We want a robot vacuum and mop for family homes with pets, where hard floors and rugs mix. We already make drives and housings for other floor-care brands, so a full machine of our own is the next step: 200,000 a year. Our lines like long runs, so the same small parts should turn up wherever they can. We have a tool room, moulding, pressing, die casting, painting, wire forming and electronics assembly, plus regular suppliers for rubber, foam, textiles, turned and sintered parts, glass, motors, sensors and batteries.

It should run under furniture with 115 mm of clearance, turn on the spot between chair legs 420 mm apart (bristles aside), and weigh no more than 5 kg empty. With 0.3 kg of dust and water aboard it should do 0.25 m/s and get over 10 mm door sills. We're advertising 30 kPa of suction and two hours on a charge at 40 W average, from a 14.4 V pack. It must map rooms in the dark and steer round socks and cables. People complain about edges, so sweep to within 10 mm of a square corner and mop to within 5 mm of a skirting board, on one side at least. Mopping needs 6 N of pressure on the floor. Nothing wet may touch a rug with 8 mm pile, and the dust side has to stay clear of a wet floor. Hair has to come off without tools.

It lives on our existing dock, which charges it, refills it and sucks the dust out, so 200 ml of dust and 60 ml of water on board will do. The dock's two 20 V contacts meet the robot's rear face 80 mm apart and 44 mm above the floor. Its water nipple is 40 mm left of the centre line and 59 mm up. The suction mouth in the dock's floor isn't tooled yet, so tell us where you want it.

# The design

Positions are in mm from the robot's centre: x to its left, y to the rear, z up from the floor.

**What the home asks of it**

Three cases size the machine: the square corner, the 10 mm sill at full weight, and the change from hard floor to rug. At the 5 kg limit plus 0.3 kg, each drive wheel may carry 5.3 × 9.81 / 2 = 26 N.

**Getting round chair legs and still into corners**

1. *Round body, 350 mm across.* A D-shape fills corners, but one as long as it is wide, turning about its middle within 420 mm, is only 420/√2 = 297 mm wide, and our wheel housings alone reach 160 mm each side. A round body leaves the corner 248 mm from its centre, so something must reach out.

2. *Side brush on a swinging arm.* A fixed brush with its 17 mm radius head inside the shell sits at most 158 mm out. With 69 mm tufts it stops about 20 mm short. The arm is 55 mm long and swings 60°. Fully out, the brush stands at (-110, -140), 74 mm from the corner, and the tufts leave about 5 mm. The arm's 50:1 motor can be turned back, so a knock folds the arm. A lead screw lifts the whole arm 10 mm off rugs.

3. *Two spinning pads, the right one on an arm.* Each is 130 mm across, with centres 132 mm apart. Fixed pads this size leave 44 mm unmopped beside the body. Fixed pads wide enough would need 85 mm radius and, behind the wheels, would sweep a circle about 460 mm across. Instead the right pad swings 40 mm outward, to x = -171 against the body's -175. A spring swings it out and a crank draws it in.

**Seeing in the dark under a low sofa**

4. *Lidar in a turret, camera and two line lasers in front.* A camera alone can't map in the dark. The turret takes the height from 82 to 103.8 mm. The lasers and camera look through one bezel for low things that the lidar passes over. The bumper covers the front half and moves 3 mm onto two switches.

**Keeping hair and water apart**

5. *Two opposed rollers, carried at one end.* A far bearing would collect hair. These taper to a free end, and pull off by hand once the guard is unclipped. The price is overhang: 5 N at mid-length, 63 mm from the outer bearing, puts 317 N mm on a 6 mm steel spindle, or 15 MPa. Two 686 bearings 15 mm apart then see 21 and 26 N. A 12.5 mN m motor through 8.75:1 gives about 0.08 N m at 1,300 rpm.

6. *The roller housing tips.* It hangs on two stubs ahead of the rollers, and a cam tips it 6.4°. The front roller rises 3.7 mm and the rear one 7.3 mm. Ribs in a truss carry the cam's torque along the open tunnel.

7. *Each pad is lifted by its own motor.* Separate lift drives would add two motors. Instead the output gear has two ramps under a cross pin. Run backward, a one-way clutch holds the shaft and the pin climbs, raising the pad 10.5 mm. On the floor the spring gives 0.46 N/mm × 7.2 mm = 3.3 N, and the pad's weight brings it to about 3.9 N. Spinning needs 3.9 × 0.6 × 0.046 m = 0.11 N m against 0.2 available.

8. *Bin above the rollers, blower behind.* Dust goes straight up through a bellows. Air passes the filter, drops into a plenum and enters the bought 70 W, 30 kPa blower. The emptying port lies at x 8 to 31, y 38 to 44, 4 mm clear of the left pad. The dock's mouth goes there.

**Over the sill**

9. *Sprung wheels, 70 mm across.* A 10 mm edge meets the tyre 24.5 mm ahead of the axle, so each wheel needs 26 N × 24.5 mm = 0.64 N m. The motor gives 9 mN m × 61.25, about 0.4 N m after losses, and 0.9 for a moment. The speed is 4,900 / 61.25 = 80 rpm, or 0.29 m/s. A toothed helper wheel geared to each drive meets the edge before the tyre. The arm can drop 28° and trips a switch just before its stop.

10. *Weight on the caster.* The brush drive sits front right. Six steel plates front left, about 130 g, balance it and help to load the caster.

**One set of gears**

11. All made gears are module 0.6. One 12-tooth pinion serves six gearboxes, and one 42/12 step gear serves eleven places. The worst tooth sees 0.9 N m / 18 mm = 50 N, or 50 / (3.9 × 0.6 × 0.28) = 76 MPa, so step and wheel gears are PA6-GF30. The others are acetal, except the brush arm's sector, which is PC-ABS. Tooth life isn't shown yet: it is to be worked out and run, also for the helpers' acetal gears, which take the same 50 N if the helper alone grips.

**Making 200,000**

- Shells, covers and housings: moulded ABS, with PC-ABS for the bumper, turret and brush arm. Walls are mostly 1.6 to 3 mm with 0.7° draft; tall screw pillars are cored from below.
- Other gear cases and caster fork: moulded PA6-GF30.
- Tyres and roller sleeves: TPU moulded over their hubs and cores.
- Bellows and arm pad: pressed EPDM. Gaskets, flaps and pads: die-cut.
- Motor plates, counterweights, bumper springs: stamped. Roller spindles and mop shafts: headed and ground. Bushes: sintered bronze.
- Bought: motors, 4S2P pack, blower, lidar, camera, sensors, pump, bearings, clutches, filter.

**Leads and tubes**

- The main board lies in a U round the lidar. Leads run along both sides of the bin, with slack at every pivot.
- Wheel and rear plugs should get different numbers of ways, so they can't be swapped.
- Water tubes stay at the rear, away from the main board.

**Assembly and service**

1. Build the gearboxes, caster and tank aside. Each roller spindle gets its outer bearing first, so no press force passes through the balls.
2. Into the chassis: mop drives, duct cover, blower, floor sensors, pump, caster, roller module, wheels, tank.
3. Add brush unit, lasers, camera, counterweight and main board.
4. Close with the upper shell, screwed from below; then bumper, battery and bottom cover.
5. Guard, side brush, pads, bin and lid go on last. Guard, rollers, pads, bin and lid come off without tools; the side brush has one screw and the battery cover four.

**Check against the brief**

- 115 mm clearance: met, 103.8 mm.
- Turning in 420 mm: met with the brush arm and right pad drawn in, 367 mm about the axle's middle. The pads stand 13 mm outside the shell at the rear and set this. With the right pad out it is 419 mm, too tight to use.
- 5 kg: met by estimate, 4.1 kg; to be weighed.
- 0.25 m/s loaded: met, 0.29 m/s at rated torque.
- 10 mm sill: to be tested. The wheels have the torque, but the edge meets the 14 mm radius caster only 4 mm below its axle and needs a push of 3.4 times the load there. The raised roller guard's front edge is only about 6 mm up and must ride over. With the caster on the sill, the pads' rear edge drops 163 × 10 / 131 = 12 mm, so even raised pads drag on the floor. So the caster needs a larger wheel and the guard a gentler front slope, sized with the pads' drag counted; the larger caster well runs into the camera, the battery and the front cliff sensors, the last two only 2 mm away, and room for it is still to be found.
- 30 kPa: the blower is rated for it; to be tested in the machine. With the inlet blocked, the plenum cover may bow 2 to 3 mm and strain its seals. That can open the blower's foam ring, squeezed only 2 mm, so the cover needs ribs, which narrow the air's way. The bin's 1.4 mm lid then carries 0.03 N/mm² × 11,200 mm² = 340 N; its bow and stress are to be worked out, and its ribs deepened to suit.
- Two hours at 40 W from 14.4 V: met when new, 92 Wh / 40 W = 2.3 h.
- Mapping in the dark, avoiding objects: sensors fitted; to be tested.
- Corner within 10 mm: met, about 5 mm. Skirting within 5 mm: not met yet. The right pad manages it only while the body runs within 1 mm of the board, since the pad's edge lies 4 mm inside it; wall following to be tested. The right arm must swing the pad out past the shell; how far, and the room behind the wheel and inside the shell, where the arm's gear case has under 3 mm left, are to be worked out.
- 6 N mopping pressure: met, about 7.8 N over both pads.
- 8 mm pile: missed where a rug runs up to a sill, otherwise to be tested. Raised pads stand at 10.5 mm with the body level, but if the caster sinks about 2 mm less than the wheels, their rear edge touches the pile. The ramps are steep, so only gear friction and the shorted motor hold the pads up; creep to be tested. At a sill the 12 mm drop dips them into the pile. Another 10 to 11 mm of lift and height would take nearly all that 115 mm leaves and clear the pile by 1 mm at most, so it would need a test: do you want that, or may the machine, with its pads on, keep off rugs that run up to a sill?
- Dust side clear of a wet floor: to be tested. Twist in the housing may take 1.5 mm from the front roller's lift and 3 mm from the rear one's at the gear end.
- Hair off without tools: met for the rollers; missed at the side brush, which needs a screwdriver to come off, and at the caster, which comes out only with the shell open. The brush hub and the caster's stem must click in from below instead of being screwed, and the caster's wheel must come out of its fork by hand, as hair winds round the pressed-in axle; their hold is to be tested.
- Dust 200 ml: met, about 270 ml. Water 60 ml: met, about 75 ml.
- Dock contacts and nipple: met, at x = ±40, z = 44 and x = 40, z = 59.
- Shared parts: met, with eleven like step gears and six like pinions in each machine. 200,000 a year: the processes suit it, but that means 2.2 million step gears, so tool cavities and cycle times must still be planned.
- Still open: the brush's soft fingers bend against the belly when stowed and raised. The arm must be lowered for parking, and the set that the fingers take on long runs over rugs is to be measured; if they stay bent, their shape must change.

**Sills, suction, skirtings and hair: still to be drawn**

The model that follows has none of these changes. All of them hold up its release, and so does your answer on rugs at sills.

design.py (build123d, millimetres) builds the pieces and their assembly, and ends with product, the parts list, where each made piece names the folder of its shop programs. Its other words: bodies: what moves as one, the first standing still; joins: how the copies of a body hold; joints: a tree, each at 0 in the pose drawn; stops: copies that meet at the end of a range; couples: gears, screws, belts and cables; followers: pushed along until they touch; rolls: how it runs on the floor; springs: their two ends; cables: drawn only; order: each copy with the way it comes from, and how far; show: about six seconds of the product at work; along: threaded on before the wire is fixed; bends: pressed aside as the other moves; limbs: a latch, tab or flap that bends as part of its piece; yearly: how many are made in a year; spec: the ratings, loads, sizes and flows of such a product; drives: what moves each axis; tools: tool points with their payload. Part 1 of 4:

FILE: design.py
"""Robot vacuum and mop. It faces -y; its right side, with the side brush and the swinging mop, is -x."""
import functools
from math import acos, asin, atan2, cos, degrees, dist, hypot, pi, radians, sin, tan

from build123d import *


# ---------------------------------------------------------------- mouldings and screws
DRAFT = 0.7
SLOPE = tan(radians(DRAFT))
WALL, THIN, LAND = 2, 1.6, 2.9
SMALL_PILOT, SMALL_CLEAR, SMALL_BOSS = 1.7, 2.4, 2.5  # 2.2 mm thread-forming screws: holes across, boss radius
LARGE_PILOT, LARGE_CLEAR, LARGE_BOSS = 2.3, 3.2, 3.2  # 2.9 mm thread-forming screws
CORE_PIN = 33  # the longest that stays straight in a pillar

# ---------------------------------------------------------------- skin
RADIUS, HEIGHT, RIM_Z = 175, 103.8, 82
BUMPER_Z, BUMPER_END, BUMPER_IN, BUMPER_TRAVEL = 26, -11, 172, 3
SHELL_Z, SHELL_END = 21, -1
DECK_Z, DECK_TOP, MAGNET_T, MAGNET_SEAT = 75, 77.6, 2, 6.15
LID_R, LID_Z, LID_TOP = 165, 78.7, 81.5
TURRET, TURRET_SEAM = (0, -69), 97.8
SEAM_STEP = ((99, TURRET[1]), (119, -58))
BUTTONS_Y, BUTTON_PITCH, BUTTON_STRIP = -129, 20, (58, 13)
BEZEL_SIZE, BEZEL_Z = (133, 43), 53.4
WINDOW_SIZE, WINDOW_Y, LENS_Z, LENS_PITCH, LAMP_Z = (56, 31), -170, 47.6, 9.6, 60.8
LASER_X = 53.5
NOTCH_AT, NOTCH_TOP = -41.8, 44.8
ARM_CLEAR = 0.5
SIDE_WINDOW_AT, SIDE_WINDOW_Z = -72.2, 52
VENT_Y, VENT_Z, VENT_PITCH = 21, 47, 3.3
REAR_SIZE, REAR_Z, CONTACT_X, CONTACT_Z, VALVE_AT = (104, 36), 52, 40, 44, (40, 59)
STRIP_Z, STRIP_SCREWS, STRIP_SCREW_R, PEG = 27.8, (-80, -61, -25, 0, 25, 54, 80), 169.4, (166, -20)
LID_MAGNETS = ((-120, 85), (120, 20), (0, 152), (-24, 68), (24, 68))
PANEL_SCREWS = ((-138, -76), (-88, -126), (88, -126), (138, -76))
TURRET_SCREWS, TURRET_SCREW_R, HANGER_Z = (40, 185, 235, 305), 46.5, 69
KEY_Z, KEY_HEIGHT, KEY_TOP, KEY_SCREW_X, ANTENNA = 72, 6.5, 80.4, 35, (-68, -31)
LEAF_AT, LEAF_R, LEAF_Z, LEAF_HALF, LEAF_T, SWITCH_AT, SWITCH_R, SWITCH_Z = 42, 168, 66, 39, 0.4, 51, 164.6, 63
WALL_SENSOR_AT, WALL_SENSOR_EAR, SPEAKER_EAR = -70.2, (13.5, -162), (-155, VENT_Y)

# ---------------------------------------------------------------- chassis
BELLY_Z, BELLY_R, LEDGE_Z, LEDGE_TOP, LEDGE_R = 13, 138, 28, 30, 163
STEP_Y, FLOOR, REAR_FLOOR_Z, REAR_FLOOR = 37, 2.6, 21.4, 3
FLOOR_TOP, REAR_FLOOR_TOP = BELLY_Z + FLOOR, REAR_FLOOR_Z + REAR_FLOOR
RIB, RIM_WALL_R, RIM_WALLS = 2.8, 170.6, ((1, 15, 66), (21.5, 68, 72), (75, 105, 32), (112, 127, 72), (143, 158.5, 72), (-58, -31, 53))  # from, to, top
BULKHEADS = (((-36, 36.2), (4, 36.2), 40), ((64, 36.2), (76, 36.2), 40), ((-95, 12), (-95, 34), 52), ((-103, 131), (-43, 131), 62), ((-60, 131), (-60, 147), 58), ((-14, 141), (-14, 159), 62),
             ((38, 140), (38, 153), 62), ((113, 50), (113, 104), 42.5), ((132, 55), (132, 86), 42.5), ((-31, -104), (-31, -119), 56), ((34, -104), (34, -134), 56), ((59, -104), (59, -133), 56), ((84, -104), (84, -132), 56),
             ((104, -71), (134, -71), 56), ((-135, 84), (-146, 84), 62), ((153, 3), (153, 18.5), 62))
POSTS, POST_TOP = ((-72, -140), (72, -140), (-156, 51), (156, 51), (-52, 154), (52, 154)), 67
BATTERY, BATTERY_AT, BATTERY_ROOF = (135, 38, 40), (33.5, -83.2, 17), 60.4
BATTERY_LEAD, BATTERY_PAD = (22, -62), (110, 26, 2)
COVER_SCREWS = ((-12, -55), (80, -55), (-33, -112), (48, -112))
BOARD_Z, BOARD_SCREWS = 65, ((-86, -67), (-34, -125), (72, -117), (97, -86))
CAMERA_SCREWS, CAMERA_SEAT, LASER_Y, LASER_EAR, LASER_SEAT = ((-17, -145), (17, -145)), 42, -143, 9, 42
CLIFF_SENSORS, CARPET_SENSOR = ((-34, -147, 26), (34, -147, 26), (-157, 28, 28), (157, 28, 28)), (46, -128, 18)
WEIGHT_SCREWS, WEIGHT_T, WEIGHT_PLATES = ((115, -96), (128, -84)), 4, 6
CASTER, CASTER_TRAIL, CASTER_R, CASTER_ROOF, CASTER_STEM_TOP = (0, -134), 8, 14, 33, 45

# ---------------------------------------------------------------- gears, all of one module
MODULE, PINION, BIG, MIDDLE, OUTPUT, SECTOR = 0.6, 12, 42, 30, 60, 72
SHIFT, BACKLASH = 0.15, 0.14
CASE_DEPTH, STEP_Z, STEP_BIG, STEP_LENGTH, OUTPUT_Z, OUTPUT_FACE = 12.8, (0.8, 4.8), 3, 7.5, 8.4, 3.9
PIN_D, IDLER_FACE, PINION_Z, PINION_FACE, ROLLER_GEAR_TOP, BUSH = 2, 3.6, 0.5, 4, 4.3, (7, 10, 5.5)
SPINDLE_D, SPINDLE_HEX, SPINDLE_TOP, SPINDLE_END = 7, 5.5, 19.6, 23.6
MOTOR_D, MOTOR_SCREW_R = 24.4, 8.5
PLATE_T, PLATE_SPAN, GEAR_MOTOR_SCREW_R, CAM_SEAT, CAM_Z = 1.2, 15, 4.5, 49, 41.2


def apart(a, b):
    """Centre distance of two gears with a and b teeth."""
    return MODULE * (a + b) / 2


def polar(r, angle, centre=(0, 0)):
    return centre[0] + r * cos(radians(angle)), centre[1] + r * sin(radians(angle))


def around(r, bearing):
    """A point on the body; the bearing counts from straight ahead toward the robot's left."""
    return polar(r, bearing - 90)


def heading(a, b):
    return degrees(atan2(b[1] - a[1], b[0] - a[0]))


def elbow(a, from_a, b, from_b, side):
    """The point at these distances from a and b, left (1) or right (-1) of the line between them."""
    d = dist(a, b)
    return polar(from_a, heading(a, b) + side * degrees(acos((from_a**2 + d * d - from_b**2) / (2 * from_a * d))), a)


ORIGIN = (0, 0)
STAGE = apart(PINION, BIG)

# ---------------------------------------------------------------- wheel modules; the arm's x runs forward from the axle, its z outward
TRACK, AXLE_Y, WHEEL_R, WHEEL_W, HUB_R, TREADS = 235, 5, 35, 20, 29, 18
ARM_X, WHEEL_PIVOT, WHEEL_MOTOR, WHEEL_LUG, DROP = 130.6, (63, -5), (47, 15), (60, 35.3), 28
WHEEL_SECOND = polar(apart(PINION, OUTPUT), 5)
WHEEL_FIRST = elbow(WHEEL_SECOND, STAGE, WHEEL_MOTOR, STAGE, -1)
HELPER, HELPER_R = polar(apart(PINION, MIDDLE), -58, WHEEL_SECOND), 17
WHEEL_CASE_SCREWS = ((52, -7), (24, 18.5), (16.3, -17.9))
WHEEL_Z = TRACK / 2 - ARM_X
PIVOT_Y = AXLE_Y - WHEEL_PIVOT[0]
BAY = ((96.6, -61), (106, -61), (106, -65.5), (149.8, -65.5), (149.8, -48.5), (160.4, -45.5), (160.4, -3), (149.8, 1), (149.8, 44.5), (103.4, 44.5), (103.4, -18), (96.6, -18))
BAY_SCREWS, BAY_ROOF, BAY_RIBS = ((100, -11), (138, 48), (141, -69)), 66, ((109.3, 112.7), (145.8, 149))
SPRING_X, SPRING_PEG_Y, DROP_SWITCH, DROP_SWITCH_TURN = ARM_X + CASE_DEPTH + 1, 30, (123.8, -30.3), 19
DROP_FINGER = (((61, 37.5), 2), ((56, 18), 6.5))  # tip and root
TROUGH_HALF, TROUGH_Y, TROUGH_Z, TROUGH_FLOOR = 3.9, (-45, -15, 26), 62.3, 1.4  # y: its front end, that of its floor, and its rear end
SPRING_WASHER = (2.7, 6, 0.5)

# ---------------------------------------------------------------- side brush; the arm's x runs from the brush to the pivot, its z down
BRUSH, BRUSH_ARM, BRUSH_HEADING, BRUSH_SWING, BRUSH_LIFT = (-120, -123), 55, 20, (-40, 20), 10
ARM_TOP, ARM_HALF, CAP_D, CAP_T, SKIRT_Z = 34.4, 17, 19.5, 0.6, 14.8
FINGER_TURN, FINGER_REACH, TUFT_REACH = -36, 31, 69
BRUSH_PIVOT = polar(BRUSH_ARM, BRUSH_HEADING, BRUSH)
BRUSH_SECOND = (apart(PINION, MIDDLE), 0)
BRUSH_FIRST = (BRUSH_SECOND[0] + STAGE, 0)
BRUSH_MOTOR = (BRUSH_ARM, 0)
BRUSH_IDLER = elbow(BRUSH_FIRST, apart(BIG, MIDDLE), BRUSH_MOTOR, apart(MIDDLE, PINION), -1)
BRUSH_CASE_SCREWS = ((-12.4, 0), (44, 12.4), (62.6, 10.4))
TUBE_R, TUBE_TOP, CARRIAGE_Z, SWING_AT = 14.2, 51.3, 44, -45
SWING_MOTOR = polar(apart(SECTOR, PINION), SWING_AT, BRUSH_PIVOT)
GUIDES, GUIDE_ROOT, GUIDE_SEAT, GUIDE_WAIST, GUIDE_TOP = ((-44, -90), (-44, -108)), 17, 30, 41, 52
LIFT_SCREW, LIFT_SEAT, LIFT_SCREW_END, NUT_BOSS_TOP = (-57, -70), 40, 22.5, 49
SWING_LUG, SWING_POST_AT, SWING_POST_R = (142, 158), 19, 2.4

# ---------------------------------------------------------------- rollers; the gear case's x is the robot's y, its y the robot's z
ROLLER_R, FRONT_ROLLER, REAR_ROLLER, ROLLER_ENDS = 15, (-21, 15.2), (11, 15.2), (-75, 80.5)
ROLLER_CASE_X, ROLLER_DEPTH, ROLLER_MOTOR, TUNNEL_R, TUNNEL_END = 83.6, 9, (-42, 48.5), 16.2, -90
ROLLER_STEP = polar(apart(PINION, MIDDLE), 66, FRONT_ROLLER)
ROLLER_REVERSER = elbow(ROLLER_STEP, apart(PINION, MIDDLE), REAR_ROLLER, apart(MIDDLE, MIDDLE), 1)
ROLLER_IDLER = elbow(ROLLER_STEP, apart(BIG, MIDDLE), ROLLER_MOTOR, apart(MIDDLE, PINION), 1)
ROLLER_CASE_SCREWS, ROLLER_MOUNTS = ((-5, 8), (16, 29.5), (-19, 46)), ((-37, 28.5), (25.5, 28))
ROLLER_PIVOT, ROLLER_ARMS, ROLLER_TILT = (-54, 18), (-40, 38), 6.4
ROLLER_CAM, CAM_R, CAM_THROW, CAM_HOME = (-70, -47), 5, 1.35, 18
CAM_TURN = 180 - 2 * CAM_HOME
TRUSS_TOP, TRUSS_REAR, TRUSS_BAYS = 37, -22, ((-55, -40.6), *[(x, -47.4) for x in ROLLER_ARMS])  # each bay: x of its peak, y of its front rib
SPOUT, SPOUT_Y, BELLOWS_TOP, BELLOWS_SQUEEZE, LATCHES = (48, 15), -5, 52, 0.5, (-25, 25)
GUARD_TONGUES = (0, 65)

# ---------------------------------------------------------------- mops; the gear case's x runs from the pad to the pivot, its z down
MOP_PIVOT, MOP_ARM, MOP_SWING, MOP_POSE, MOP_CASE_Z = (86, 52), 55, 21.3, -9.3, 39
PAD_R, PAD_T, HOLDER_R, MOP_LIFT, MOP_FLOAT, RAMP_TURN, RAMP_Z = 65, 6, 60, 10.5, 2.1, 120, 29.6
MOP_SECOND, MOP_MOTOR = polar(apart(PINION, OUTPUT), -46), (35, 0)
MOP_FIRST = elbow(MOP_SECOND, STAGE, MOP_MOTOR, STAGE, -1)
MOP_CASE_SCREWS, MOP_TAIL = ((-1.5, -22.5), (22, 12), (47.5, -9)), (MOP_ARM + 12, 0)
MOP_SHAFT, MOP_SPIGOT_R, MOP_TUBE_TOP, MOP_TOWER_TOP, CLUTCH, SLIDER_T = (17, 67.3), 8.5, 46.4, 73.6, (6.04, 10, 8), 2.4
MOP_STROKE, SLIDER_Z = MOP_LIFT + MOP_FLOAT, MOP_SHAFT[1] - CLUTCH[2]
CRANK_AT, CRANK_R, CRANK_PIN_R, CRANK_PLATE_TURN, MOP_SPRING_POST = (-120, 65), 24, 3, -35, (-42, 40.5)
CRANK_HOME, CRANK_TURN, CRANK_END = -1, 75.2, 101.8  # home lies 5 degrees past centre, so the spring can't swing the mop out

# ---------------------------------------------------------------- air and water
BIN, BIN_Z, BIN_TOP, BIN_WALL, BIN_LID, WELL_Z = (79, -21, 57, 19), 43.4, 77.2, 2, 1.4, 41  # half width, front, rear, corner
FILTER, FILTER_Y, OUTLET = (76, 12), 35, (-30, 30, 48.5, 54.5)
DOOR, PLENUM, PLENUM_TOP = (48, 60, 39, 47), (-36, 36, 44, 138), 38
EMPTYING_PORT = (8, 31, 37.6, 43.6)  # between the pads
EMPTYING_DUCT = (EMPTYING_PORT[0], *DOOR[1:])
PLENUM_SCREWS, PLENUM_GASKET = ((-29.5, 62), (29.5, 62), (-26, 131.5), (26, 131.5)), (3, 1.5, 1)  # width, free and fitted thickness
BIN_SEAL, BIN_RIBS = (-3.1, -0.9, 3), ((18, 32.5), (62, 49.7))  # inner and outer edge, height; x and rear end
BLOWER, BLOWER_Z, BLOWER_R, BLOWER_SCREWS = (0, 102), 44, 37, ((-30, 72), (30, 72), (-35, 126))
TANK = ((96, 47), (147, 47), (149, 72), (133, 99), (107, 127), (84, 127), (84, 89), (96, 81))
TANK_Z, TANK_TOP, TANK_WALL, TANK_SCREWS, TANK_PORTS = 43, 70, 2.2, ((90, 133), (99.3, 41)), ((104, 116), (124, 96))
PUMP, NOZZLES, TANK_VENT, SPIGOT_R, SPIGOT_BORE = (56, 136), ((-74, 139), (74, 139)), (120, 70), 1.55, 1.2  # for silicone tube 2 x 3.5


# ================================================================ sketches
def disc(r, at=ORIGIN):
    return Face(Wire.make_circle(r, Plane((at[0], at[1], 0))))


def poly(points, r=0):
    """A polygon, its corners rounded by r."""
    points = [tuple(p) for p in points]
    if sum(a[0] * b[1] - a[1] * b[0] for a, b in zip(points, points[1:] + points[:1])) < 0:
        points.reverse()
    face = Face(Wire.make_polygon(points))
    return face.fillet_2d(r, face.vertices()) if r else face


def rect(x0, x1, y0, y1, r=0):
    return poly(((x0, y0), (x1, y0), (x1, y1), (x0, y1)), r)


def panel(width, height, r=0, at=ORIGIN):
    return rect(at[0] - width / 2, at[0] + width / 2, at[1] - height / 2, at[1] + height / 2, r)


def hexagon(flats):
    return poly(polar(flats / 2 / cos(pi / 6), 60 * k) for k in range(6))


def flatted(d, across):
    """A round with one flat, which faces +y."""
    y = across - d / 2
    x = (d * d / 4 - y * y) ** 0.5
    return Face(Wire([Edge.make_three_point_arc((-x, y), (0, -d / 2), (x, y)), Edge.make_line((x, y), (-x, y))]))


def hull(*rounds):
    """The outline of a band stretched round circles, each (centre, radius)."""
    start = angle = 1.234
    here, tangents = max(rounds, key=lambda c: c[0][0] * cos(radians(start)) + c[0][1] * sin(radians(start)) + c[1]), []
    while True:
        others = [c for c in rounds if dist(here[0], c[0]) > abs(here[1] - c[1])]
        turn, then = min((((heading(here[0], c[0]) - degrees(acos((here[1] - c[1]) / dist(here[0], c[0]))) - angle) % 360, c) for c in others), key=lambda way: way[0])
        if angle + turn > start + 360:
            break
        tangents.append((here, then, angle + turn))
        here, angle = then, angle + turn
    edges = []
    for (a, b, leave), (_, _, onward) in zip(tangents, tangents[1:] + tangents[:1]):
        edges.append(Edge.make_line(polar(a[1], leave, a[0]), polar(b[1], leave, b[0])))
        edges.append(Edge.make_three_point_arc(*(polar(b[1], leave + f * ((onward - leave) % 360), b[0]) for f in (0, 0.5, 1))))
    return Face(Wire(edges))


def slot(a, b, r):
    return hull((a, r), (b, r))


def band(r0, r1, start, end, centre=ORIGIN):
    """Part of a ring, between two angles."""
    outer, inner = ([polar(r, a, centre) for a in (start, (start + end) / 2, end)] for r in (r1, r0))
    return Face(Wire([Edge.make_line(inner[0], outer[0]), Edge.make_three_point_arc(*outer), Edge.make_line(outer[2], inner[2]), Edge.make_three_point_arc(*inner[::-1])]))


def arc_slot(centre, radius, start, end, r):
    """A slot of half width r along an arc."""
    outer, inner = ([polar(radius + way * r, a, centre) for a in (start, (start + end) / 2, end)] for way in (1, -1))
    tips = [polar(r, a + way * 90, polar(radius, a, centre)) for a, way in ((start, -1), (end, 1))]
    return Face(Wire([Edge.make_three_point_arc(*points) for points in (outer, (outer[2], tips[1], inner[2]), inner[::-1], (inner[0], tips[0], outer[0]))]))


def inset(points, by):
    """The corners of an anticlockwise polygon whose sides are moved inward."""
    moved = []
    for a, b, c in zip(points[-1:] + points[:-1], points, points[1:] + points[:1]):
        half = ((heading(b, c) - heading(a, b) + 180) % 360 - 180) / 2
        moved.append(polar(by / cos(radians(half)), heading(a, b) + half + 90, b))
    return tuple(moved)


def teeth(count, first=0, last=None, hub=None):
    """A 20 degree involute gear with a tooth on +x; with first, last and a hub radius, a sector of one."""
    shift, pressure = (SHIFT if count == PINION else 0 if count == MIDDLE else -SHIFT), radians(20)
    pitch = MODULE * count / 2
    base, tip, root = pitch * cos(pressure), pitch + MODULE * (0.9 + shift), pitch - MODULE * (1.25 - shift)
    thick = MODULE * (pi / 2 + 2 * min(shift, 0 if count == PINION else shift) * tan(pressure)) - BACKLASH / 2

    def half(r):
        a = acos(min(base / r, 1))
        return degrees(thick / 2 / pitch + tan(pressure) - pressure - tan(a) + a)

    edges, corners = [], []
    for k in range(first, count if last is None else last + 1):
        at = 360 * k / count
        rise, fall = ([polar(r, at + way * half(r)) for r in (root, (root + tip) / 2, tip)] for way in (-1, 1))
        edges += [Edge.make_line(corners[-1], rise[0])] if corners else []
        edges += [Edge.make_three_point_arc(*rise), Edge.make_line(rise[2], fall[2]), Edge.make_three_point_arc(*fall[::-1])]
        corners += [rise[0], fall[0]]
    if hub is None:
        return Face(Wire([*edges, Edge.make_line(corners[-1], corners[0])]))
    start, end = 360 * last / count + 30, 360 * first / count + 330
    back = [polar(hub, a) for a in (start, (start + end) / 2, end)]
    return Face(Wire([*edges, Edge.make_line(corners[-1], back[0]), Edge.make_three_point_arc(*back), Edge.make_line(back[2], corners[0])]))


def lens(r):
    """A round whose front is set back by the bumper's travel."""
    return (disc(r) & disc(r, (0, BUMPER_TRAVEL))).faces()[0]


# ================================================================ features
def prism(sketch, z0, z1, draft=None):
    """The sketch drawn from z0 to z1. It narrows on its way by the draft, unless it is 3 mm high or less."""
    draft = DRAFT * (abs(z1 - z0) > 3.01) if draft is None else draft
    solid = Solid.extrude(Pos(0, 0, z0) * sketch, (0, 0, z1 - z0))
    sides = [face for face in solid.faces() if abs(face.normal_at().Z) < 0.5]
    return solid.draft(sides, Plane((0, 0, z0), z_dir=(0, 0, z1 - z0)), draft) if draft else solid


def turned(profile, at=ORIGIN):
    """The profile (r, z) revolved about an upright axis."""
    return Pos(at[0], at[1]) * Solid.revolve(Face(Wire.make_polygon([(r, 0, z) for r, z in profile])), 360, Axis.Z)


def lofted(sections, ruled=True):
    """A solid through (sketch, z) pairs."""
    return Solid.make_loft([Pos(0, 0, z) * sketch.outer_wire() for sketch, z in sections], ruled)


def pad(sketches, z0, z1, draft=None, on=Plane.XY, mode=Mode.ADD):
    """Extrudes one sketch or several onto the piece that is being built."""
    add([on.location * prism(s, z0, z1, draft) for s in (sketches if isinstance(sketches, list) else [sketches])], mode=mode)


def pocket(sketches, z0, z1, draft=None, on=Plane.XY):
    pad(sketches, z0, z1, draft, on, Mode.SUBTRACT)


def spin(profile, *places, mode=Mode.ADD):
    """Revolves a profile onto the piece, at each place."""
    add([turned(profile, at) for at in places or [ORIGIN]], mode=mode)


def bosses(places, root, top, r, on=Plane.XY):
    """Drafted round bosses of radius r at their top."""
    if places:
        pad([disc(r + abs(top - root) * SLOPE, at) for at in places], root, top, DRAFT, on)


def holes(places, d, mouth, floor, lead=0.3, on=Plane.XY):
    """Cored holes. One with a lead-in chamfer is also drafted, down to the land at its floor."""
    way, taper = (1 if floor > mouth else -1), abs(floor - mouth) - LAND
    wide = d / 2 + SLOPE * taper * (taper > 1)
    entry = [(wide + lead, mouth), (wide, mouth + way * lead), *[(d / 2, floor - way * LAND)] * (taper > 1)] if lead else [(d / 2, mouth)]
    if places:
        add([on.location * turned([(0, mouth), *entry, (d / 2, floor), (0, floor)], at) for at in places], mode=Mode.SUBTRACT)


def facing(bearing):
    """An upright plane through the body's axis whose z points out at that bearing and whose y is up."""
    return Plane((0, 0, 0), x_dir=(*polar(1, bearing), 0), z_dir=(*around(1, bearing), 0))


FRONT, REAR, RIGHT, SIDE = facing(0), facing(180), facing(-90), Plane.YZ
piece = functools.cache


# ================================================================ skin
def skin(inward=0.0):
    """The body's drafted side, as a solid."""
    return turned([(0, 0), (RADIUS + 0.2 - inward, 0), (RADIUS - 0.7 - inward, 90), (0, 90)])


def notch(margin=0.0):
    return poly([(-42.6 - margin, 18), (42.6 + margin, 18), (34.2 + margin * 0.75, NOTCH_TOP + margin), (-34.2 - margin * 0.75, NOTCH_TOP + margin)], 5 + margin)


def arm_sweep():
    """The room that the raised brush arm needs behind the notch's rear corner."""
    reach = BRUSH_ARM + ARM_HALF + ARM_CLEAR
    head = turned([(0, BUMPER_Z), (reach + 0.2, BUMPER_Z), (reach - 0.8, NOTCH_TOP - 2), (reach - 2.8, NOTCH_TOP), (0, NOTCH_TOP)])
    return Pos(*BRUSH_PIVOT) * (head & prism(rect(-80, -BRUSH_ARM, -8, 12), BUMPER_Z, NOTCH_TOP, 0))


def bezel_seat(on, size, z, margin, land, depth):
    """The recess and opening that a flush panel lies in."""
    seat = on.location * prism(panel(size[0] + margin, size[1] + margin, 8, (0, z)), 150, 180, 0)
    opening = on.location * prism(panel(size[0] - 2 * land[0], size[1] - 2 * land[1], 7, (0, z)), 150, 180, 0)
    return seat.cut(skin(depth)).fuse(opening.cut(skin(3.6)))


def side_window():
    """The bevelled opening for the wall sensor."""
    sections = [(panel(w, h, r, (0, SIDE_WINDOW_Z)), z) for w, h, r, z in ((27.4, 33.4, 5, 169.5), (28, 34, 5.3, 172), (35.5, 41.5, 9, 175.4))]
    return facing(SIDE_WINDOW_AT).location * lofted(sections)


@piece
def make_bumper():
    with BuildPart() as bumper:
        spin([(BUMPER_IN + 0.1, BUMPER_Z), (RADIUS - 0.06, BUMPER_Z), (RADIUS - 0.61, RIM_Z - 0.4), (RADIUS - 1, RIM_Z), (BUMPER_IN + 0.9, RIM_Z), (BUMPER_IN + 0.5, RIM_Z - 0.6),
              (BUMPER_IN, LEDGE_TOP + 1.8), (167.6, LEDGE_TOP + 1.8), (167.6, LEDGE_TOP + 0.1), (BUMPER_IN, LEDGE_TOP + 0.1)])
        pad(rect(-190, 190, -190, BUMPER_END), BUMPER_Z, RIM_Z, mode=Mode.INTERSECT)
        # rubbing lip along the lower edge, and the bead round the brush notch
        lip = turned([(173, BUMPER_Z), (RADIUS + 1.1, BUMPER_Z), (RADIUS + 1, BUMPER_Z + 3.2), (RADIUS - 0.3, BUMPER_Z + 4.4), (173, BUMPER_Z + 4.4)])
        add([lip & prism(band(165, 185, a - 90, b - 90), BUMPER_Z, BUMPER_Z + 5, 12) for a, b in ((-83.6, -57.2), (-27.2, 83.6))])
        bead = turned([(173, BUMPER_Z), (RADIUS + 0.8, BUMPER_Z), (RADIUS + 0.5, 50), (173, 50)])
        add(bead & facing(NOTCH_AT).location * prism(notch(1.9), 150, 180, 0))
        screws = [around(STRIP_SCREW_R, a) for a in STRIP_SCREWS]
        bosses(screws, LEDGE_TOP + 1, STRIP_Z, 2.3)
        pad([disc(2.4, at) for at in screws], LEDGE_TOP + 1, LEDGE_TOP + 4)
        holes(screws, SMALL_PILOT, STRIP_Z, LEDGE_TOP + 5)
        pocket(notch(), 150, 180, 0, facing(NOTCH_AT))
        add(arm_sweep(), mode=Mode.SUBTRACT)
        pocket(band(167, BUMPER_IN - 0.1, -148.5, -140), LEDGE_TOP, LEDGE_TOP + WALL)
        add([side_window(), bezel_seat(FRONT, BEZEL_SIZE, BEZEL_Z, 0.4, (5, 0.3), 1.4)], mode=Mode.SUBTRACT)
    return bumper.part


def bumper_strip(start, end, peg):
    """Screwed under the bumper, it hooks below the chassis rim; its peg runs in a slot that sets the travel."""
    with BuildPart() as strip:
        pad([band(166.4, BUMPER_IN - 0.2, start - 90, end - 90), slot(peg, (peg[0] * 1.012, peg[1]), 2.2)], BUMPER_Z, STRIP_Z)
        pad(disc(1.5, peg), STRIP_Z, LEDGE_TOP - 0.2)
        holes([around(STRIP_SCREW_R, a) for a in STRIP_SCREWS if start < a < end], SMALL_CLEAR, BUMPER_Z, STRIP_Z, 0)
    return strip.part


@piece
def make_long_strip():
    return bumper_strip(-27, 85, PEG)


@piece
def make_short_strip():
    return bumper_strip(-85, -58, (-PEG[0], PEG[1]))


@piece
def make_bezel():
    scoop = ((176, 31.6, 59.6, 19.9, 6), (171, 34, 59.2, 19.4, 5.5), (165, 38.2, 58.6, 18.6, 5), (159.5, 43.6, 57.9, 17.2, 4), (155, 49.6, 57.2, 15, 3))

    def laser_pocket(side, wall):
        rows = [(rect(side * (x0 - wall), side * (x1 + wall), BEZEL_Z - half - wall, BEZEL_Z + half + wall, r + wall), z - wall * (1 if z < 156 else 0.6 * (z < 175))) for z, x0, x1, half, r in scoop]
        return FRONT.location * lofted(rows, False)

    def funnel(wall, back):
        return FRONT.location * lofted([(panel(WINDOW_SIZE[0] + 1.2 + 2 * wall, WINDOW_SIZE[1] + 1.2 + 2 * wall, 6.6 + wall, (0, BEZEL_Z)), back), (panel(67 + 2 * wall, 40 + wall, 10 + wall, (0, BEZEL_Z)), 175.2)])

    with BuildPart() as bezel:
        pad(panel(*BEZEL_SIZE, 7.8, (0, BEZEL_Z)), 150, 180, 0, FRONT)
        add(skin(1.35), mode=Mode.SUBTRACT)
        add([laser_pocket(-1, 1.25), laser_pocket(1, 1.25), funnel(1.9, 169.4)])
        add(skin(), mode=Mode.INTERSECT)
        add([laser_pocket(-1, 0), laser_pocket(1, 0), funnel(0, 169.3)], mode=Mode.SUBTRACT)
        pocket([panel(4.6, 22, 2, (side * LASER_X, BEZEL_Z)) for side in (-1, 1)], 156, 153, on=FRONT)
    return bezel.part


@piece
def make_camera_window():
    """Built face up; its y is the robot's height."""
    with BuildPart() as window:
        pad(panel(*WINDOW_SIZE, 6, (0, BEZEL_Z)), 0, 2)
        chamfer(window.edges().group_by(Axis.Z)[-1], 0.6)
        pocket(slot((-LENS_PITCH, LENS_Z), (LENS_PITCH, LENS_Z), 5.4), 2, 1.5)
        holes([(k * LENS_PITCH, LENS_Z) for k in (-1, 0, 1)], 8.2, 1.5, 0, 0)
        pocket(panel(8.6, 7.6, 1.2, (0, LAMP_Z)), 2, 0)
    return window.part


def well_corners(margin):
    half, front, rear, corner = BIN
    return inset(((-half, front), (half, front), (half, rear - corner), (half - corner, rear), (corner - half, rear), (-half, rear - corner)), -margin)


def well(margin):
    """The bin's outline, grown by a margin."""
    return poly(well_corners(margin), max(4 + margin, 0.5))


def grown(sides, by, r=1.5):
    return rect(sides[0] - by, sides[1] + by, sides[2] - by, sides[3] + by, r)


def leaf_place(side):
    return Rot(0, 0, side * LEAF_AT) * Pos(0, -LEAF_R, LEAF_Z)


def switch_place(side):
    return Rot(0, 0, side * SWITCH_AT + 180) * Pos(0, SWITCH_R, SWITCH_Z)


def on(place, *points):
    """Where points of a placed piece lie in plan."""
    return [tuple((place * Pos(*p)).position)[:2] for p in points]


LEAF_HOLES, SWITCH_HOLES, SWITCH_T = ((-4.5, 6.5), (4.5, 6.5)), ((-3.25, -1.6), (3.25, -1.6)), 5.8
TURRET_EARS = [polar(TURRET_SCREW_R, a, TURRET) for a in TURRET_SCREWS]
KEY_SCREWS = [(side * KEY_SCREW_X, BUTTONS_Y) for side in (-1, 1)]
LEAF_SCREWS = [at for side in (-1, 1) for at in on(leaf_place(side), *LEAF_HOLES)]
SWITCH_SCREWS = [at for side in (-1, 1) for at in on(switch_place(side), *SWITCH_HOLES)]
HUNG_SCREWS = [*on(Rot(0, 0, WALL_SENSOR_AT), WALL_SENSOR_EAR), SPEAKER_EAR]


def vents():
    return [RIGHT.location * prism(slot((-VENT_Y - 8, VENT_Z + k * VENT_PITCH), (-VENT_Y + 8, VENT_Z + k * VENT_PITCH), 0.85), 168.5, 176, 0) for k in range(5)]


SKIRT = ((171.7, SHELL_Z), (173.2, SHELL_Z), (174.1, SHELL_Z + 1.4), (RADIUS - 0.48, BUMPER_Z + 1), (RADIUS - 1, RIM_Z - 0.4), (RADIUS - 1.4, RIM_Z), (171.8, RIM_Z), (171.3, RIM_Z - 0.6),
         (171, DECK_TOP), (165, DECK_TOP), (165, DECK_Z), (171.1, DECK_Z))


@piece
def make_upper_shell():
    with BuildPart() as shell:
        spin(SKIRT)
        pad(rect(-190, 190, SHELL_END, 190), SHELL_Z, RIM_Z, mode=Mode.INTERSECT)
        pad(lens(171.6), DECK_Z, DECK_TOP)
        # bin well, with the openings for the bellows, the blower duct and the emptying port
        pad(well(3.3), DECK_Z, WELL_Z)
        pocket(well(0.9), DECK_TOP, BIN_Z - 0.2)
        pocket([panel(SPOUT[0] + 14, SPOUT[1] + 13, 5, (0, SPOUT_Y)), grown(OUTLET, 2.4), grown(DOOR, 2.6)], BIN_Z - 0.2, WELL_Z)
        # bosses under the deck
        bosses(POSTS, DECK_Z, POST_TOP, LARGE_BOSS)
        holes(POSTS, LARGE_PILOT, POST_TOP, DECK_Z + 0.6)
        bosses(TURRET_EARS + HUNG_SCREWS, DECK_Z, HANGER_Z, SMALL_BOSS)
        holes(TURRET_EARS + HUNG_SCREWS, SMALL_PILOT, HANGER_Z, DECK_Z + 0.6)
        bosses(LEAF_SCREWS, DECK_Z, LEAF_Z, SMALL_BOSS)
        holes(LEAF_SCREWS, SMALL_PILOT, LEAF_Z, DECK_Z - 0.5)
        bosses(SWITCH_SCREWS, DECK_Z, SWITCH_Z + SWITCH_T, SMALL_BOSS)
        holes(SWITCH_SCREWS, SMALL_PILOT, SWITCH_Z + SWITCH_T, DECK_TOP - 0.9)
        pad([disc(SMALL_BOSS, at) for at in KEY_SCREWS], DECK_Z, KEY_Z + 1.2)
        pad([disc(SMALL_BOSS, at) for at in KEY_SCREWS], DECK_TOP, LID_Z - 0.1)
        holes(KEY_SCREWS, SMALL_PILOT, KEY_Z + 1.2, LID_Z)
        bosses(PANEL_SCREWS, DECK_Z, 72, 4.4)
        pocket([disc(2.9, at) for at in PANEL_SCREWS], DECK_TOP, 73.6)
        holes(PANEL_SCREWS, SMALL_CLEAR, 72, 73.6, 0)
        pad([disc(4.4, at) for at in LID_MAGNETS], DECK_Z, DECK_Z - 1.2)
        holes(LID_MAGNETS, MAGNET_SEAT, DECK_TOP, DECK_TOP - MAGNET_T, 0.2)
        # rails that take the mops' thrust off their towers
        pad([arc_slot((side * MOP_PIVOT[0], MOP_PIVOT[1]), MOP_ARM, 90 - MOP_SWING - 5, 90 + MOP_SWING + 5, 0.8) for side in (-1, 1)], DECK_Z, MOP_TOWER_TOP + 0.3)
        pocket(rect(52, 88, -80, -60, 2), DECK_Z, DECK_Z + 0.8)  # room for the power plugs
        pocket([disc(41.7, TURRET), rect(-29, 29, BUTTONS_Y - 6.5, BUTTONS_Y + 14, 2)], DECK_TOP, DECK_Z)
        add([*vents(), bezel_seat(REAR, REAR_SIZE, REAR_Z, 0.4, (4, 2.5), 1.9)], mode=Mode.SUBTRACT)
    return shell.part


def top_cover(side):
    """The part of the top disc ahead of (-1) or behind (1) the seam."""
    seam = [(-170, SEAM_STEP[1][1]), *[(-x, y) for x, y in SEAM_STEP[::-1]], *SEAM_STEP, (170, SEAM_STEP[1][1])]
    half = poly([*[(x, y + 0.2 * side) for x, y in seam], (170, 200 * side), (-170, 200 * side)])
    spin([(0, LID_Z), (LID_R - 0.3, LID_Z), (LID_R, LID_Z + 0.4), (LID_R, LID_TOP - 0.6), (LID_R - 0.6, LID_TOP), (0, LID_TOP)])
    pad(half.fillet_2d(25, [v for v in half.vertices() if abs(v.X) < 150]), LID_Z, LID_TOP, mode=Mode.INTERSECT)
    spin([(0, LID_Z), (42.4, LID_Z), (42.4, LID_Z + 1), (45.2, LID_TOP), (0, LID_TOP)], TURRET, mode=Mode.SUBTRACT)


def button_outline(margin):
    reach = (BUTTON_STRIP[0] - BUTTON_STRIP[1]) / 2
    return slot((-reach, BUTTONS_Y), (reach, BUTTONS_Y), BUTTON_STRIP[1] / 2 + margin)


@piece
def make_front_panel():
    with BuildPart() as cover:
        top_cover(-1)
        pocket(button_outline(0.2), LID_TOP, LID_Z)
        pad([band(159, 160.4, -90 - 64, -90 + 64), rect(-140, -50, -72.6, -71.4), rect(50, 140, -72.6, -71.4)], LID_Z, DECK_TOP)
        bosses(PANEL_SCREWS, LID_Z, 73.6, 2.3)
        holes(PANEL_SCREWS, SMALL_PILOT, 73.6, LID_Z + 0.2)
    return cover.part


@piece
def make_lid():
    with BuildPart() as lid:
        top_cover(1)
        pad([band(159, 160.4, -19, 199), *[rect(x - 0.6, x + 0.6, -52, 120) for x in (-100, 100)], rect(-100, 100, 79.4, 80.6), *[disc(4.3, at) for at in LID_MAGNETS]], LID_Z, DECK_TOP)
        holes(LID_MAGNETS, MAGNET_SEAT, DECK_TOP, DECK_TOP + MAGNET_T, 0.2)
    return lid.part


@piece
def make_button_strip():
    """A soft skin over the three keys."""
    with BuildPart() as strip:
        pad(button_outline(2.4), DECK_TOP, LID_Z)
        pad(button_outline(0), LID_Z, LID_TOP)
        pocket(button_outline(-1.2), DECK_TOP, KEY_TOP)
    return strip.part


KEYS = ((-BUTTON_PITCH, -1), (0, 1), (BUTTON_PITCH, 1))  # x, and the way that the tongue points
TONGUE, TONGUE_HALF, TONGUE_T = 8, 2.5, 1.2


@piece
def make_key_frame():
    """It stands on the key board; three tongues carry the plungers"""
    under = KEY_TOP - TONGUE_T
    with BuildPart() as frame:
        pad(button_outline(-1.5), under, KEY_TOP)
        for x, way in KEYS:
            root, tip = x - way * TONGUE, x + way * TONGUE_HALF
            gap, tongue = (rect(root, tip + way * more, BUTTONS_Y - TONGUE_HALF - more, BUTTONS_Y + TONGUE_HALF + more) for more in (1, 0))
            pocket((gap - tongue).faces()[0], under, KEY_TOP)
        bosses([(x, BUTTONS_Y) for x, _ in KEYS], under, KEY_Z + KEY_HEIGHT, 1.1)
        bosses([(side * BUTTON_PITCH / 2, BUTTONS_Y) for side in (-1, 1)], under, KEY_Z + 1.2, 1.1)
    return frame.part


TURRET_WINDOW = (82.4, 90.6)


def turret_window(k, reach=45):
    """One of four windows, each facing along an axis. The piece stands turned by 45 degrees: thin pillars fore and aft, wide ones at the sides."""
    low, high = TURRET_WINDOW
    way = 1 if k % 2 else -1
    rows = [(rect(way * thin, -way * wide, low - grow, high + grow, 2), z) for thin, wide, grow, z in ((21.7, 15.5, 0, 24), (37.7, 24.5, 0.25, 41), (37.7, 24.5, 0.25, reach))]
    return facing(90 * k).location * lofted(rows)


@piece
def make_turret_cage():
    with BuildPart() as cage:
        spin([(39.4, HANGER_Z - 2), (41.4, HANGER_Z - 2), (41.25, 79.2), (40.6, 79.8), (39.9, 79.8), (35.8, TURRET_SEAM - 0.2), (35.6, TURRET_SEAM), (32.8, TURRET_SEAM), (32.8, TURRET_SEAM - 1.6),
              (34, TURRET_SEAM - 1.6), (37.9, 78.2), (39.25, 77.6)])
        ears = [polar(TURRET_SCREW_R, a - 45) for a in TURRET_SCREWS]
        pad([slot(at, polar(43.2, a - 45), 3) for at, a in zip(ears, TURRET_SCREWS)], HANGER_Z - 2, HANGER_Z)
        holes(ears, SMALL_CLEAR, HANGER_Z - 2, HANGER_Z, 0)
        add([turret_window(k) for k in range(4)], mode=Mode.SUBTRACT)
    return cage.part


@piece
def make_turret_cap():
    with BuildPart() as cap:
        z = TURRET_SEAM
        spin([(0, HEIGHT), (33, HEIGHT), (33.9, HEIGHT - 0.4), (34.5, HEIGHT - 1.3), (35.7, z + 0.25), (35.4, z), (32.7, z), (32.7, z - 1.7), (33.15, z - 1.9), (33.15, z - 2.2),
              (32.6, z - 3.4), (31.7, z - 3.4), (31.4, HEIGHT - 1.8), (0, HEIGHT - 1.8)])
        holes([around(28, a) for a in (-60, 60, 180)], 1.1, HEIGHT, HEIGHT - 1.8, 0)
    return cap.part


DOCK_BOARD_Y, DOCK_SCREWS = 163, ((-22, CONTACT_Z), (22, CONTACT_Z))


@piece
def make_rear_panel():
    """Dark, clear to infrared; it carries the exhaust louvres, the contacts and the refill valve"""
    with BuildPart() as rear:
        pad(panel(*REAR_SIZE, 7.8, (0, REAR_Z)), 150, 180, 0, REAR)
        add(skin(1.85), mode=Mode.SUBTRACT)
        add(REAR.location * prism(panel(REAR_SIZE[0] - 9, REAR_SIZE[1] - 6, 6.5, (0, REAR_Z)), 150, 180, 0).cut(REAR.location.inverse() * skin(2.6)))
        seats = [(-CONTACT_X, CONTACT_Z), (CONTACT_X, CONTACT_Z), (-VALVE_AT[0], VALVE_AT[1])]
        bosses(seats, 171, 165, 6.4, REAR)
        bosses(DOCK_SCREWS, 173, DOCK_BOARD_Y + 1.6, SMALL_BOSS, REAR)
        add(skin(0.4), mode=Mode.INTERSECT)
        pocket([disc(5.2, at) for at in seats], 172, 167.5, on=REAR)
        holes(seats[:2], 4.1, 167.5, 165, on=REAR)
        holes(seats[2:], 5.94, 167.5, 165, on=REAR)
        holes(DOCK_SCREWS, SMALL_PILOT, DOCK_BOARD_Y + 1.6, 170.4, on=REAR)
        pocket([slot((x - 10, z), (x + 10, z), 1.1) for x in (-13, 13) for z in (54, 57.6, 61.2, 64.8)], 176, 168, on=REAR)
    return rear.part


# ================================================================ gears, shared by the four drives
@piece
def make_pinion():
    with BuildPart() as gear:
        pad(teeth(PINION), 0, PINION_FACE, 0)
        pocket(flatted(1.97, 1.57), 0, PINION_FACE, 0)
    return gear.part


@piece
def make_swing_pinion():
    with BuildPart() as gear:
        pad(teeth(PINION), 0, PINION_FACE, 0)
        pocket(flatted(2.97, 2.47), 0, PINION_FACE, 0)
    return gear.part


@piece
def make_step_gear():
    with BuildPart() as gear:
        pad(teeth(BIG), 0, STEP_BIG)
        pad(teeth(PINION), STEP_BIG, STEP_LENGTH, 0)
        spin([(3.2, 0), (10, 0), (9.8, 1.1), (3.4, 1.1)], mode=Mode.SUBTRACT)
        holes([ORIGIN], PIN_D + 0.1, 0, STEP_LENGTH)
    return gear.part


@piece
def make_idler():
    with BuildPart() as gear:
        pad(teeth(MIDDLE), 0, IDLER_FACE, 0)
        spin([(2.8, 0), (6.6, 0), (6.4, 1.6), (3, 1.6)], mode=Mode.SUBTRACT)
        holes([ORIGIN], PIN_D + 0.1, 0, IDLER_FACE)
    return gear.part


@piece
def make_spindle_gear():
    """The output of the side brush and of each helper wheel."""
    with BuildPart() as gear:
        pad(teeth(MIDDLE), OUTPUT_Z, OUTPUT_Z + OUTPUT_FACE, 0)
        r = SPINDLE_D / 2 - 0.04
        spin([(0, 12), (4.6, 12), (4.6, CASE_DEPTH - 0.1), (r, CASE_DEPTH - 0.1), (r - 0.07, SPINDLE_TOP), (0, SPINDLE_TOP)])
        pad(hexagon(SPINDLE_HEX), SPINDLE_TOP, SPINDLE_END)
        pocket(disc(1.9), OUTPUT_Z, 16.4)
        spin([(3.8, OUTPUT_Z), (6.6, OUTPUT_Z), (6.4, OUTPUT_Z + 1.8), (4, OUTPUT_Z + 1.8)], mode=Mode.SUBTRACT)
        holes([ORIGIN], SMALL_PILOT, SPINDLE_END, 17.6)
    return gear.part

def output_wheel():
    pad(teeth(OUTPUT), OUTPUT_Z, OUTPUT_Z + OUTPUT_FACE, 0)
    spin([(9, OUTPUT_Z), (15.4, OUTPUT_Z), (15.2, OUTPUT_Z + 1.8), (9.2, OUTPUT_Z + 1.8)], mode=Mode.SUBTRACT)


@piece
def make_bush():
    bore, outside, length = BUSH
    with BuildPart() as bush:
        spin([(bore / 2, 0), (outside / 2, 0), (outside / 2, length), (bore / 2, length)])
    return bush.part


def motor_screws(motor, toward):
    return [polar(MOTOR_SCREW_R, heading(motor, toward) + side, motor) for side in (-90, 90)]


def gear_case(rounds, pins, screws, motor, toward, depth=CASE_DEPTH, wall=THIN):
    """A tray with the motor on its floor. pins: (centre, where the gear begins, where it ends)."""
    pad(hull(*rounds), -THIN, depth)
    pocket(hull(*[(at, r - wall) for at, r in rounds]), depth, 0)
    for at, start, _ in pins:
        bosses([at], 0, start - 0.15, 2.2)
        holes([at], PIN_D - 0.02, start - 0.15, -0.6, 0.2)
    bosses(screws, 0, depth, 2.2)
    holes(screws, SMALL_PILOT, depth, depth - 7)
    holes([motor], 6.5, -THIN, 0, 0.2)
    holes(motor_screws(motor, toward), 2.7, 0, -THIN, 0)


def gear_cover(rounds, pins, screws, kept, depth=CASE_DEPTH, thick=THIN):
    """It holds the pins' other ends; a pip over the place kept stops a pressed gear from working off its shaft."""
    pad(hull(*[(at, r - 0.15) for at, r in rounds]), depth, depth + thick)
    for at, _, end in pins:
        bosses([at], depth, end + 0.15, 2.2)
        holes([at], PIN_D + 0.04, end + 0.15, depth + 0.65, 0.2)
    bosses([kept], depth, PINION_Z + PINION_FACE + 0.4, 1.3)
    holes(screws, SMALL_CLEAR, depth, depth + thick, 0)


def step_pins(first, second):
    return [(at, z, z + STEP_LENGTH) for at, z in zip((first, second), STEP_Z)]


def bush_seat(at):
    bosses([at], CASE_DEPTH + 1, SPINDLE_TOP - 0.15, 6.5)
    holes([at], BUSH[1] - 0.03, CASE_DEPTH, CASE_DEPTH + BUSH[2])
    holes([at], SPINDLE_D + 0.5, CASE_DEPTH + BUSH[2], SPINDLE_TOP, 0)


# ================================================================ wheel modules, built for the right side
WHEEL_ROUNDS = ((ORIGIN, 20.9), (HELPER, 12), (WHEEL_FIRST, 15.5), (WHEEL_PIVOT, 5), (WHEEL_MOTOR, 13.5))
WHEEL_PINS = step_pins(WHEEL_FIRST, WHEEL_SECOND)


@piece
def make_right_wheel_case():
    with BuildPart() as case:
        pad(hull(*DROP_FINGER), -THIN, WALL - THIN)  # presses the drop switch, then stops the arm
        gear_case(WHEEL_ROUNDS, WHEEL_PINS, WHEEL_CASE_SCREWS, WHEEL_MOTOR, WHEEL_FIRST)
        bosses([WHEEL_PIVOT], 0, CASE_DEPTH, 3.7)
        bosses([WHEEL_PIVOT], -THIN, -17.6, 3.7)
        holes([WHEEL_PIVOT], 3.97, CASE_DEPTH, 5)
        pocket(disc(2.4, WHEEL_PIVOT), -17.6, 5)
        bosses([ORIGIN], -THIN, -6.8, 11.2)
        holes([ORIGIN], 18.98, 0, -5.5)  # bearing 6800
        holes([ORIGIN], 16, -5.5, -6.8, 0)
    return case.part


@piece
def make_right_wheel_cover():
    with BuildPart() as cover:
        gear_cover(WHEEL_ROUNDS, WHEEL_PINS, WHEEL_CASE_SCREWS, WHEEL_MOTOR, thick=WALL)
        knee = (WHEEL_LUG[0], 27)
        pad([slot(WHEEL_LUG, knee, 3.5), hull((knee, 3.5), ((53, 15), 6))], CASE_DEPTH, CASE_DEPTH + WALL)
        holes([WHEEL_LUG], 2.4, CASE_DEPTH, CASE_DEPTH + WALL, 0)
        holes([WHEEL_PIVOT], 4.1, CASE_DEPTH, CASE_DEPTH + WALL, 0)
        spin([(0, CASE_DEPTH), (4.5, CASE_DEPTH), (4.5, 12.45), (2.95, 12.45), (2.9, 8.8), (2.6, 8.5), (0, 8.5)])
        pocket(disc(1.5), CASE_DEPTH + WALL, 10)
        bush_seat(HELPER)
    return cover.part


@piece
def make_wheel_gear():
    with BuildPart() as gear:
        output_wheel()
        spin([(0, OUTPUT_Z), (6.4, OUTPUT_Z), (6.25, -0.5), (5, -0.5), (5, -5.5), (0, -5.5)])
        pad(hexagon(8), -5.5, -12.4)
        spin([(0, 12.3), (3.3, 12.3), (3.05, 12), (3, 8), (2.9, -1.5), (2, -3.4), (0, -3.4)], mode=Mode.SUBTRACT)
        holes([ORIGIN], LARGE_PILOT, -12.4, -3.4)
    return gear.part


@piece
def make_wheel_hub():
    """Its mid plane is z = 0; the socket faces the gear case."""
    half, web, socket = WHEEL_W / 2, -12.5 - WHEEL_Z, -5.5 - WHEEL_Z
    with BuildPart() as hub:
        spin([(0, web), (HUB_R - 2, web), (HUB_R - 1.85, half), (HUB_R - 0.15, half), (HUB_R, 1), (HUB_R + 1, 0.8), (HUB_R + 1, -0.8), (HUB_R, -1), (HUB_R - 0.15, -half), (HUB_R - 1.85, -half), (HUB_R - 2, web - WALL), (0, web - WALL)])
        bosses([ORIGIN], web, socket, 6.3)
        pad([Rot(0, 0, 60 * k) * rect(7, HUB_R - 1.2, -0.7, 0.7) for k in range(6)], web - WALL, 1 - half)
        pocket(hexagon(8.06), socket, web)
        holes([ORIGIN], LARGE_CLEAR, web - WALL, web, 0)
    return hub.part


def hub_outline():
    half = WHEEL_W / 2
    return [(HUB_R - 0.15, half), (HUB_R, 1), (HUB_R + 1, 0.8), (HUB_R + 1, -0.8), (HUB_R, -1), (HUB_R - 0.15, -half)]


@piece
def make_tyre():
    half, pitch = WHEEL_W / 2, 360 / TREADS
    with BuildPart() as tyre:
        spin([*hub_outline(), (WHEEL_R - 2.7, -half), (WHEEL_R - 2.5, 0), (WHEEL_R - 2.7, half)])
        for way in (-1, 1):
            pad([band(HUB_R + 2, WHEEL_R, pitch * (k + way / 4) - 6.5, pitch * (k + way / 4) + 6.5) for k in range(TREADS)], 0, way * half)
    return tyre.part


@piece
def make_helper_wheel():
    with BuildPart() as wheel:
        outer = SPINDLE_END + THIN
        points = [polar(r, 40 * k + a + 10) for k in range(9) for r, a in ((HELPER_R - 3, -13), (HELPER_R, -5), (HELPER_R, 5), (HELPER_R - 3, 13))]
        pad(poly(points), outer, 17.2)
        pocket(disc(HELPER_R - 5), 17.2, SPINDLE_END)
        bosses([ORIGIN], SPINDLE_END, SPINDLE_TOP, 4.8)
        pocket(hexagon(SPINDLE_HEX + 0.06), SPINDLE_TOP, SPINDLE_END)
        holes([ORIGIN], SMALL_CLEAR, outer, SPINDLE_END, 0)
    return wheel.part


def mirrored(part, plane=Plane.XY):
    with BuildPart() as twin:
        add(part.mirror(plane))
    return twin.part


@piece
def make_left_wheel_case():
    return mirrored(make_right_wheel_case())


@piece
def make_left_wheel_cover():
    return mirrored(make_right_wheel_cover())


PIVOT_HOLE = [(PIVOT_Y, LEDGE_TOP)]
LUG_SLOT = (SPRING_X - 1.6, SPRING_X + 1.6, -60, TROUGH_Y[0] + 1)
DROPPED_TIP = polar(dist(WHEEL_PIVOT, DROP_FINGER[0][0]), heading(WHEEL_PIVOT, DROP_FINGER[0][0]) + DROP, WHEEL_PIVOT)
FINGER_SLOT = (ARM_X - THIN - 0.6, ARM_X - THIN + WALL + 0.6, PIVOT_Y - 1, AXLE_Y - DROPPED_TIP[0] + DROP_FINGER[0][1])


def spring_trough():
    """The room in the housing's roof that the spring dips into as the wheel drops."""
    return prism(rect(SPRING_X - TROUGH_HALF, SPRING_X + TROUGH_HALF, TROUGH_Y[0], TROUGH_Y[2]), BAY_ROOF, TROUGH_Z, 5)


@piece
def make_left_wheel_housing():
    narrow, bump = BAY[:4] + BAY[8:], BAY[4:8]
    bump = ((146, bump[0][1]), *bump, (146, bump[3][1]))
    fender = (BAY[9][0] + 0.2, 130.6, AXLE_Y - 27, AXLE_Y + 27)
    with BuildPart() as housing:
        pad(poly(narrow, 1.5), LEDGE_TOP, BAY_ROOF)
        pad(poly(bump), LEDGE_TOP, 46)
        pad(grown(fender, -0.4, 3), BAY_ROOF - 1, 73.6)
        pad([disc(3.8, at) for at in BAY_SCREWS] + [slot(BAY_SCREWS[0], (103, BAY_SCREWS[0][1]), 2)], LEDGE_TOP, LEDGE_TOP + WALL)
        pocket(poly(inset(narrow, 1.7), 1), LEDGE_TOP, BAY_ROOF - 1.7)
        pocket(poly(inset(((140, bump[0][1]), *bump[1:5], (140, bump[5][1])), 1.7)), LEDGE_TOP, 44.4)
        pocket(grown(fender, -2.1, 2), BAY_ROOF - 2, 72)
        # ribs that hold the pivot pin down, the up stop, and the seats of the spring and the switch
        pad([rect(x0 - 0.2, min(x1 + 0.2, 148.6), -64.6, PIVOT_Y + 3.3) for x0, x1 in BAY_RIBS], BAY_ROOF - 1.7, LEDGE_TOP, 0.55)
        holes(PIVOT_HOLE, 4.1, 108.2, 148.8, 0, SIDE)
        pad(rect(130.5, 142, AXLE_Y - 1, AXLE_Y + 1), BAY_ROOF - 1.7, WHEEL_R + WHEEL_ROUNDS[0][1] + 0.4)
        bosses([(SPRING_X, SPRING_PEG_Y)], BAY_ROOF, 72, SMALL_BOSS)
        holes([(SPRING_X, SPRING_PEG_Y)], SMALL_PILOT, 72, BAY_ROOF - 1.7)
        switch = on(drop_switch_place(1), *SWITCH_HOLES)
        pad([disc(2.2, at) for at in switch], BAY_ROOF - 1.7, BAY_ROOF - 7.2)
        holes(switch, SMALL_PILOT, BAY_ROOF, BAY_ROOF - 7.2)
        pad(rect(SPRING_X - TROUGH_HALF - TROUGH_FLOOR, SPRING_X + TROUGH_HALF, TROUGH_Y[1], TROUGH_Y[2] + TROUGH_FLOOR), BAY_ROOF - 1.7, TROUGH_Z - TROUGH_FLOOR)
        add(spring_trough(), mode=Mode.SUBTRACT)
        pocket([rect(*LUG_SLOT), rect(*FINGER_SLOT), slot((103, -47), (103, -36), 3.2)], BAY_ROOF, BAY_ROOF - 1.7)
        holes(BAY_SCREWS, LARGE_CLEAR, LEDGE_TOP, LEDGE_TOP + WALL, 0)
    return housing.part


def drop_switch_place(side):
    upright = Pos(side * DROP_SWITCH[0], DROP_SWITCH[1], BAY_ROOF) * Rot(0, 0, 90 - side * (90 - DROP_SWITCH_TURN))
    return upright if side < 0 else upright * Pos(0, 0, SWITCH_T) * Rot(180, 0, 0)


@piece
def make_right_wheel_housing():
    return mirrored(make_left_wheel_housing(), Plane.YZ)


# ================================================================ caster
@piece
def make_caster_fork():
    top = CASTER_ROOF - 1
    with BuildPart() as fork:
        pad(disc(23.5), top - WALL, top)
        pad(disc(6.5), top, CASTER_ROOF)
        pad(disc(3.55), CASTER_ROOF, CASTER_STEM_TOP + 0.3)
        pad([rect(side * 11.4, side * 14.8, CASTER_TRAIL - 7, CASTER_TRAIL + 7, 1) for side in (-1, 1)], top - WALL, CASTER_R - 4.5)
        pad(band(21.2, 23.5, 190, 350), top - WALL, 19)
        holes([ORIGIN], LARGE_PILOT, CASTER_STEM_TOP + 0.3, 35.4)
        pocket(disc(1.9), top - WALL, 34)
        holes([(CASTER_TRAIL, CASTER_R)], 2.97, -16, 16, 0, SIDE)
    return fork.part


@piece
def make_caster_wheel():
    crown = [(CASTER_R - 3.4 * (z / 11) ** 2, z) for z in (-11, 0, 11)]
    with BuildPart() as wheel:
        with BuildSketch(Plane.XZ):
            with BuildLine():
                ThreePointArc(*crown)
                Polyline(crown[2], (1.68, 11), (1.55, 0), (1.68, -11), crown[0])
            make_face()
        revolve()
        for way in (-1, 1):
            spin([(3.5, 11 * way), (9, 11 * way), (8.8, way), (3.7, way)], mode=Mode.SUBTRACT)
            pocket([Rot(0, 0, 30 * k + 7.5 * way) * slot((12, 0), (16, 0), 1.2) for k in range(12)], 11 * way, 3 * way)
    return wheel.part


# ================================================================ side brush
ARM_ROUNDS = ((ORIGIN, ARM_HALF), (BRUSH_IDLER, 12.8), (BRUSH_MOTOR, ARM_HALF))
ARM_PINS = [*step_pins(BRUSH_FIRST, BRUSH_SECOND), (BRUSH_IDLER, 0.6, 0.6 + IDLER_FACE)]
ARM_Z = ARM_TOP - THIN
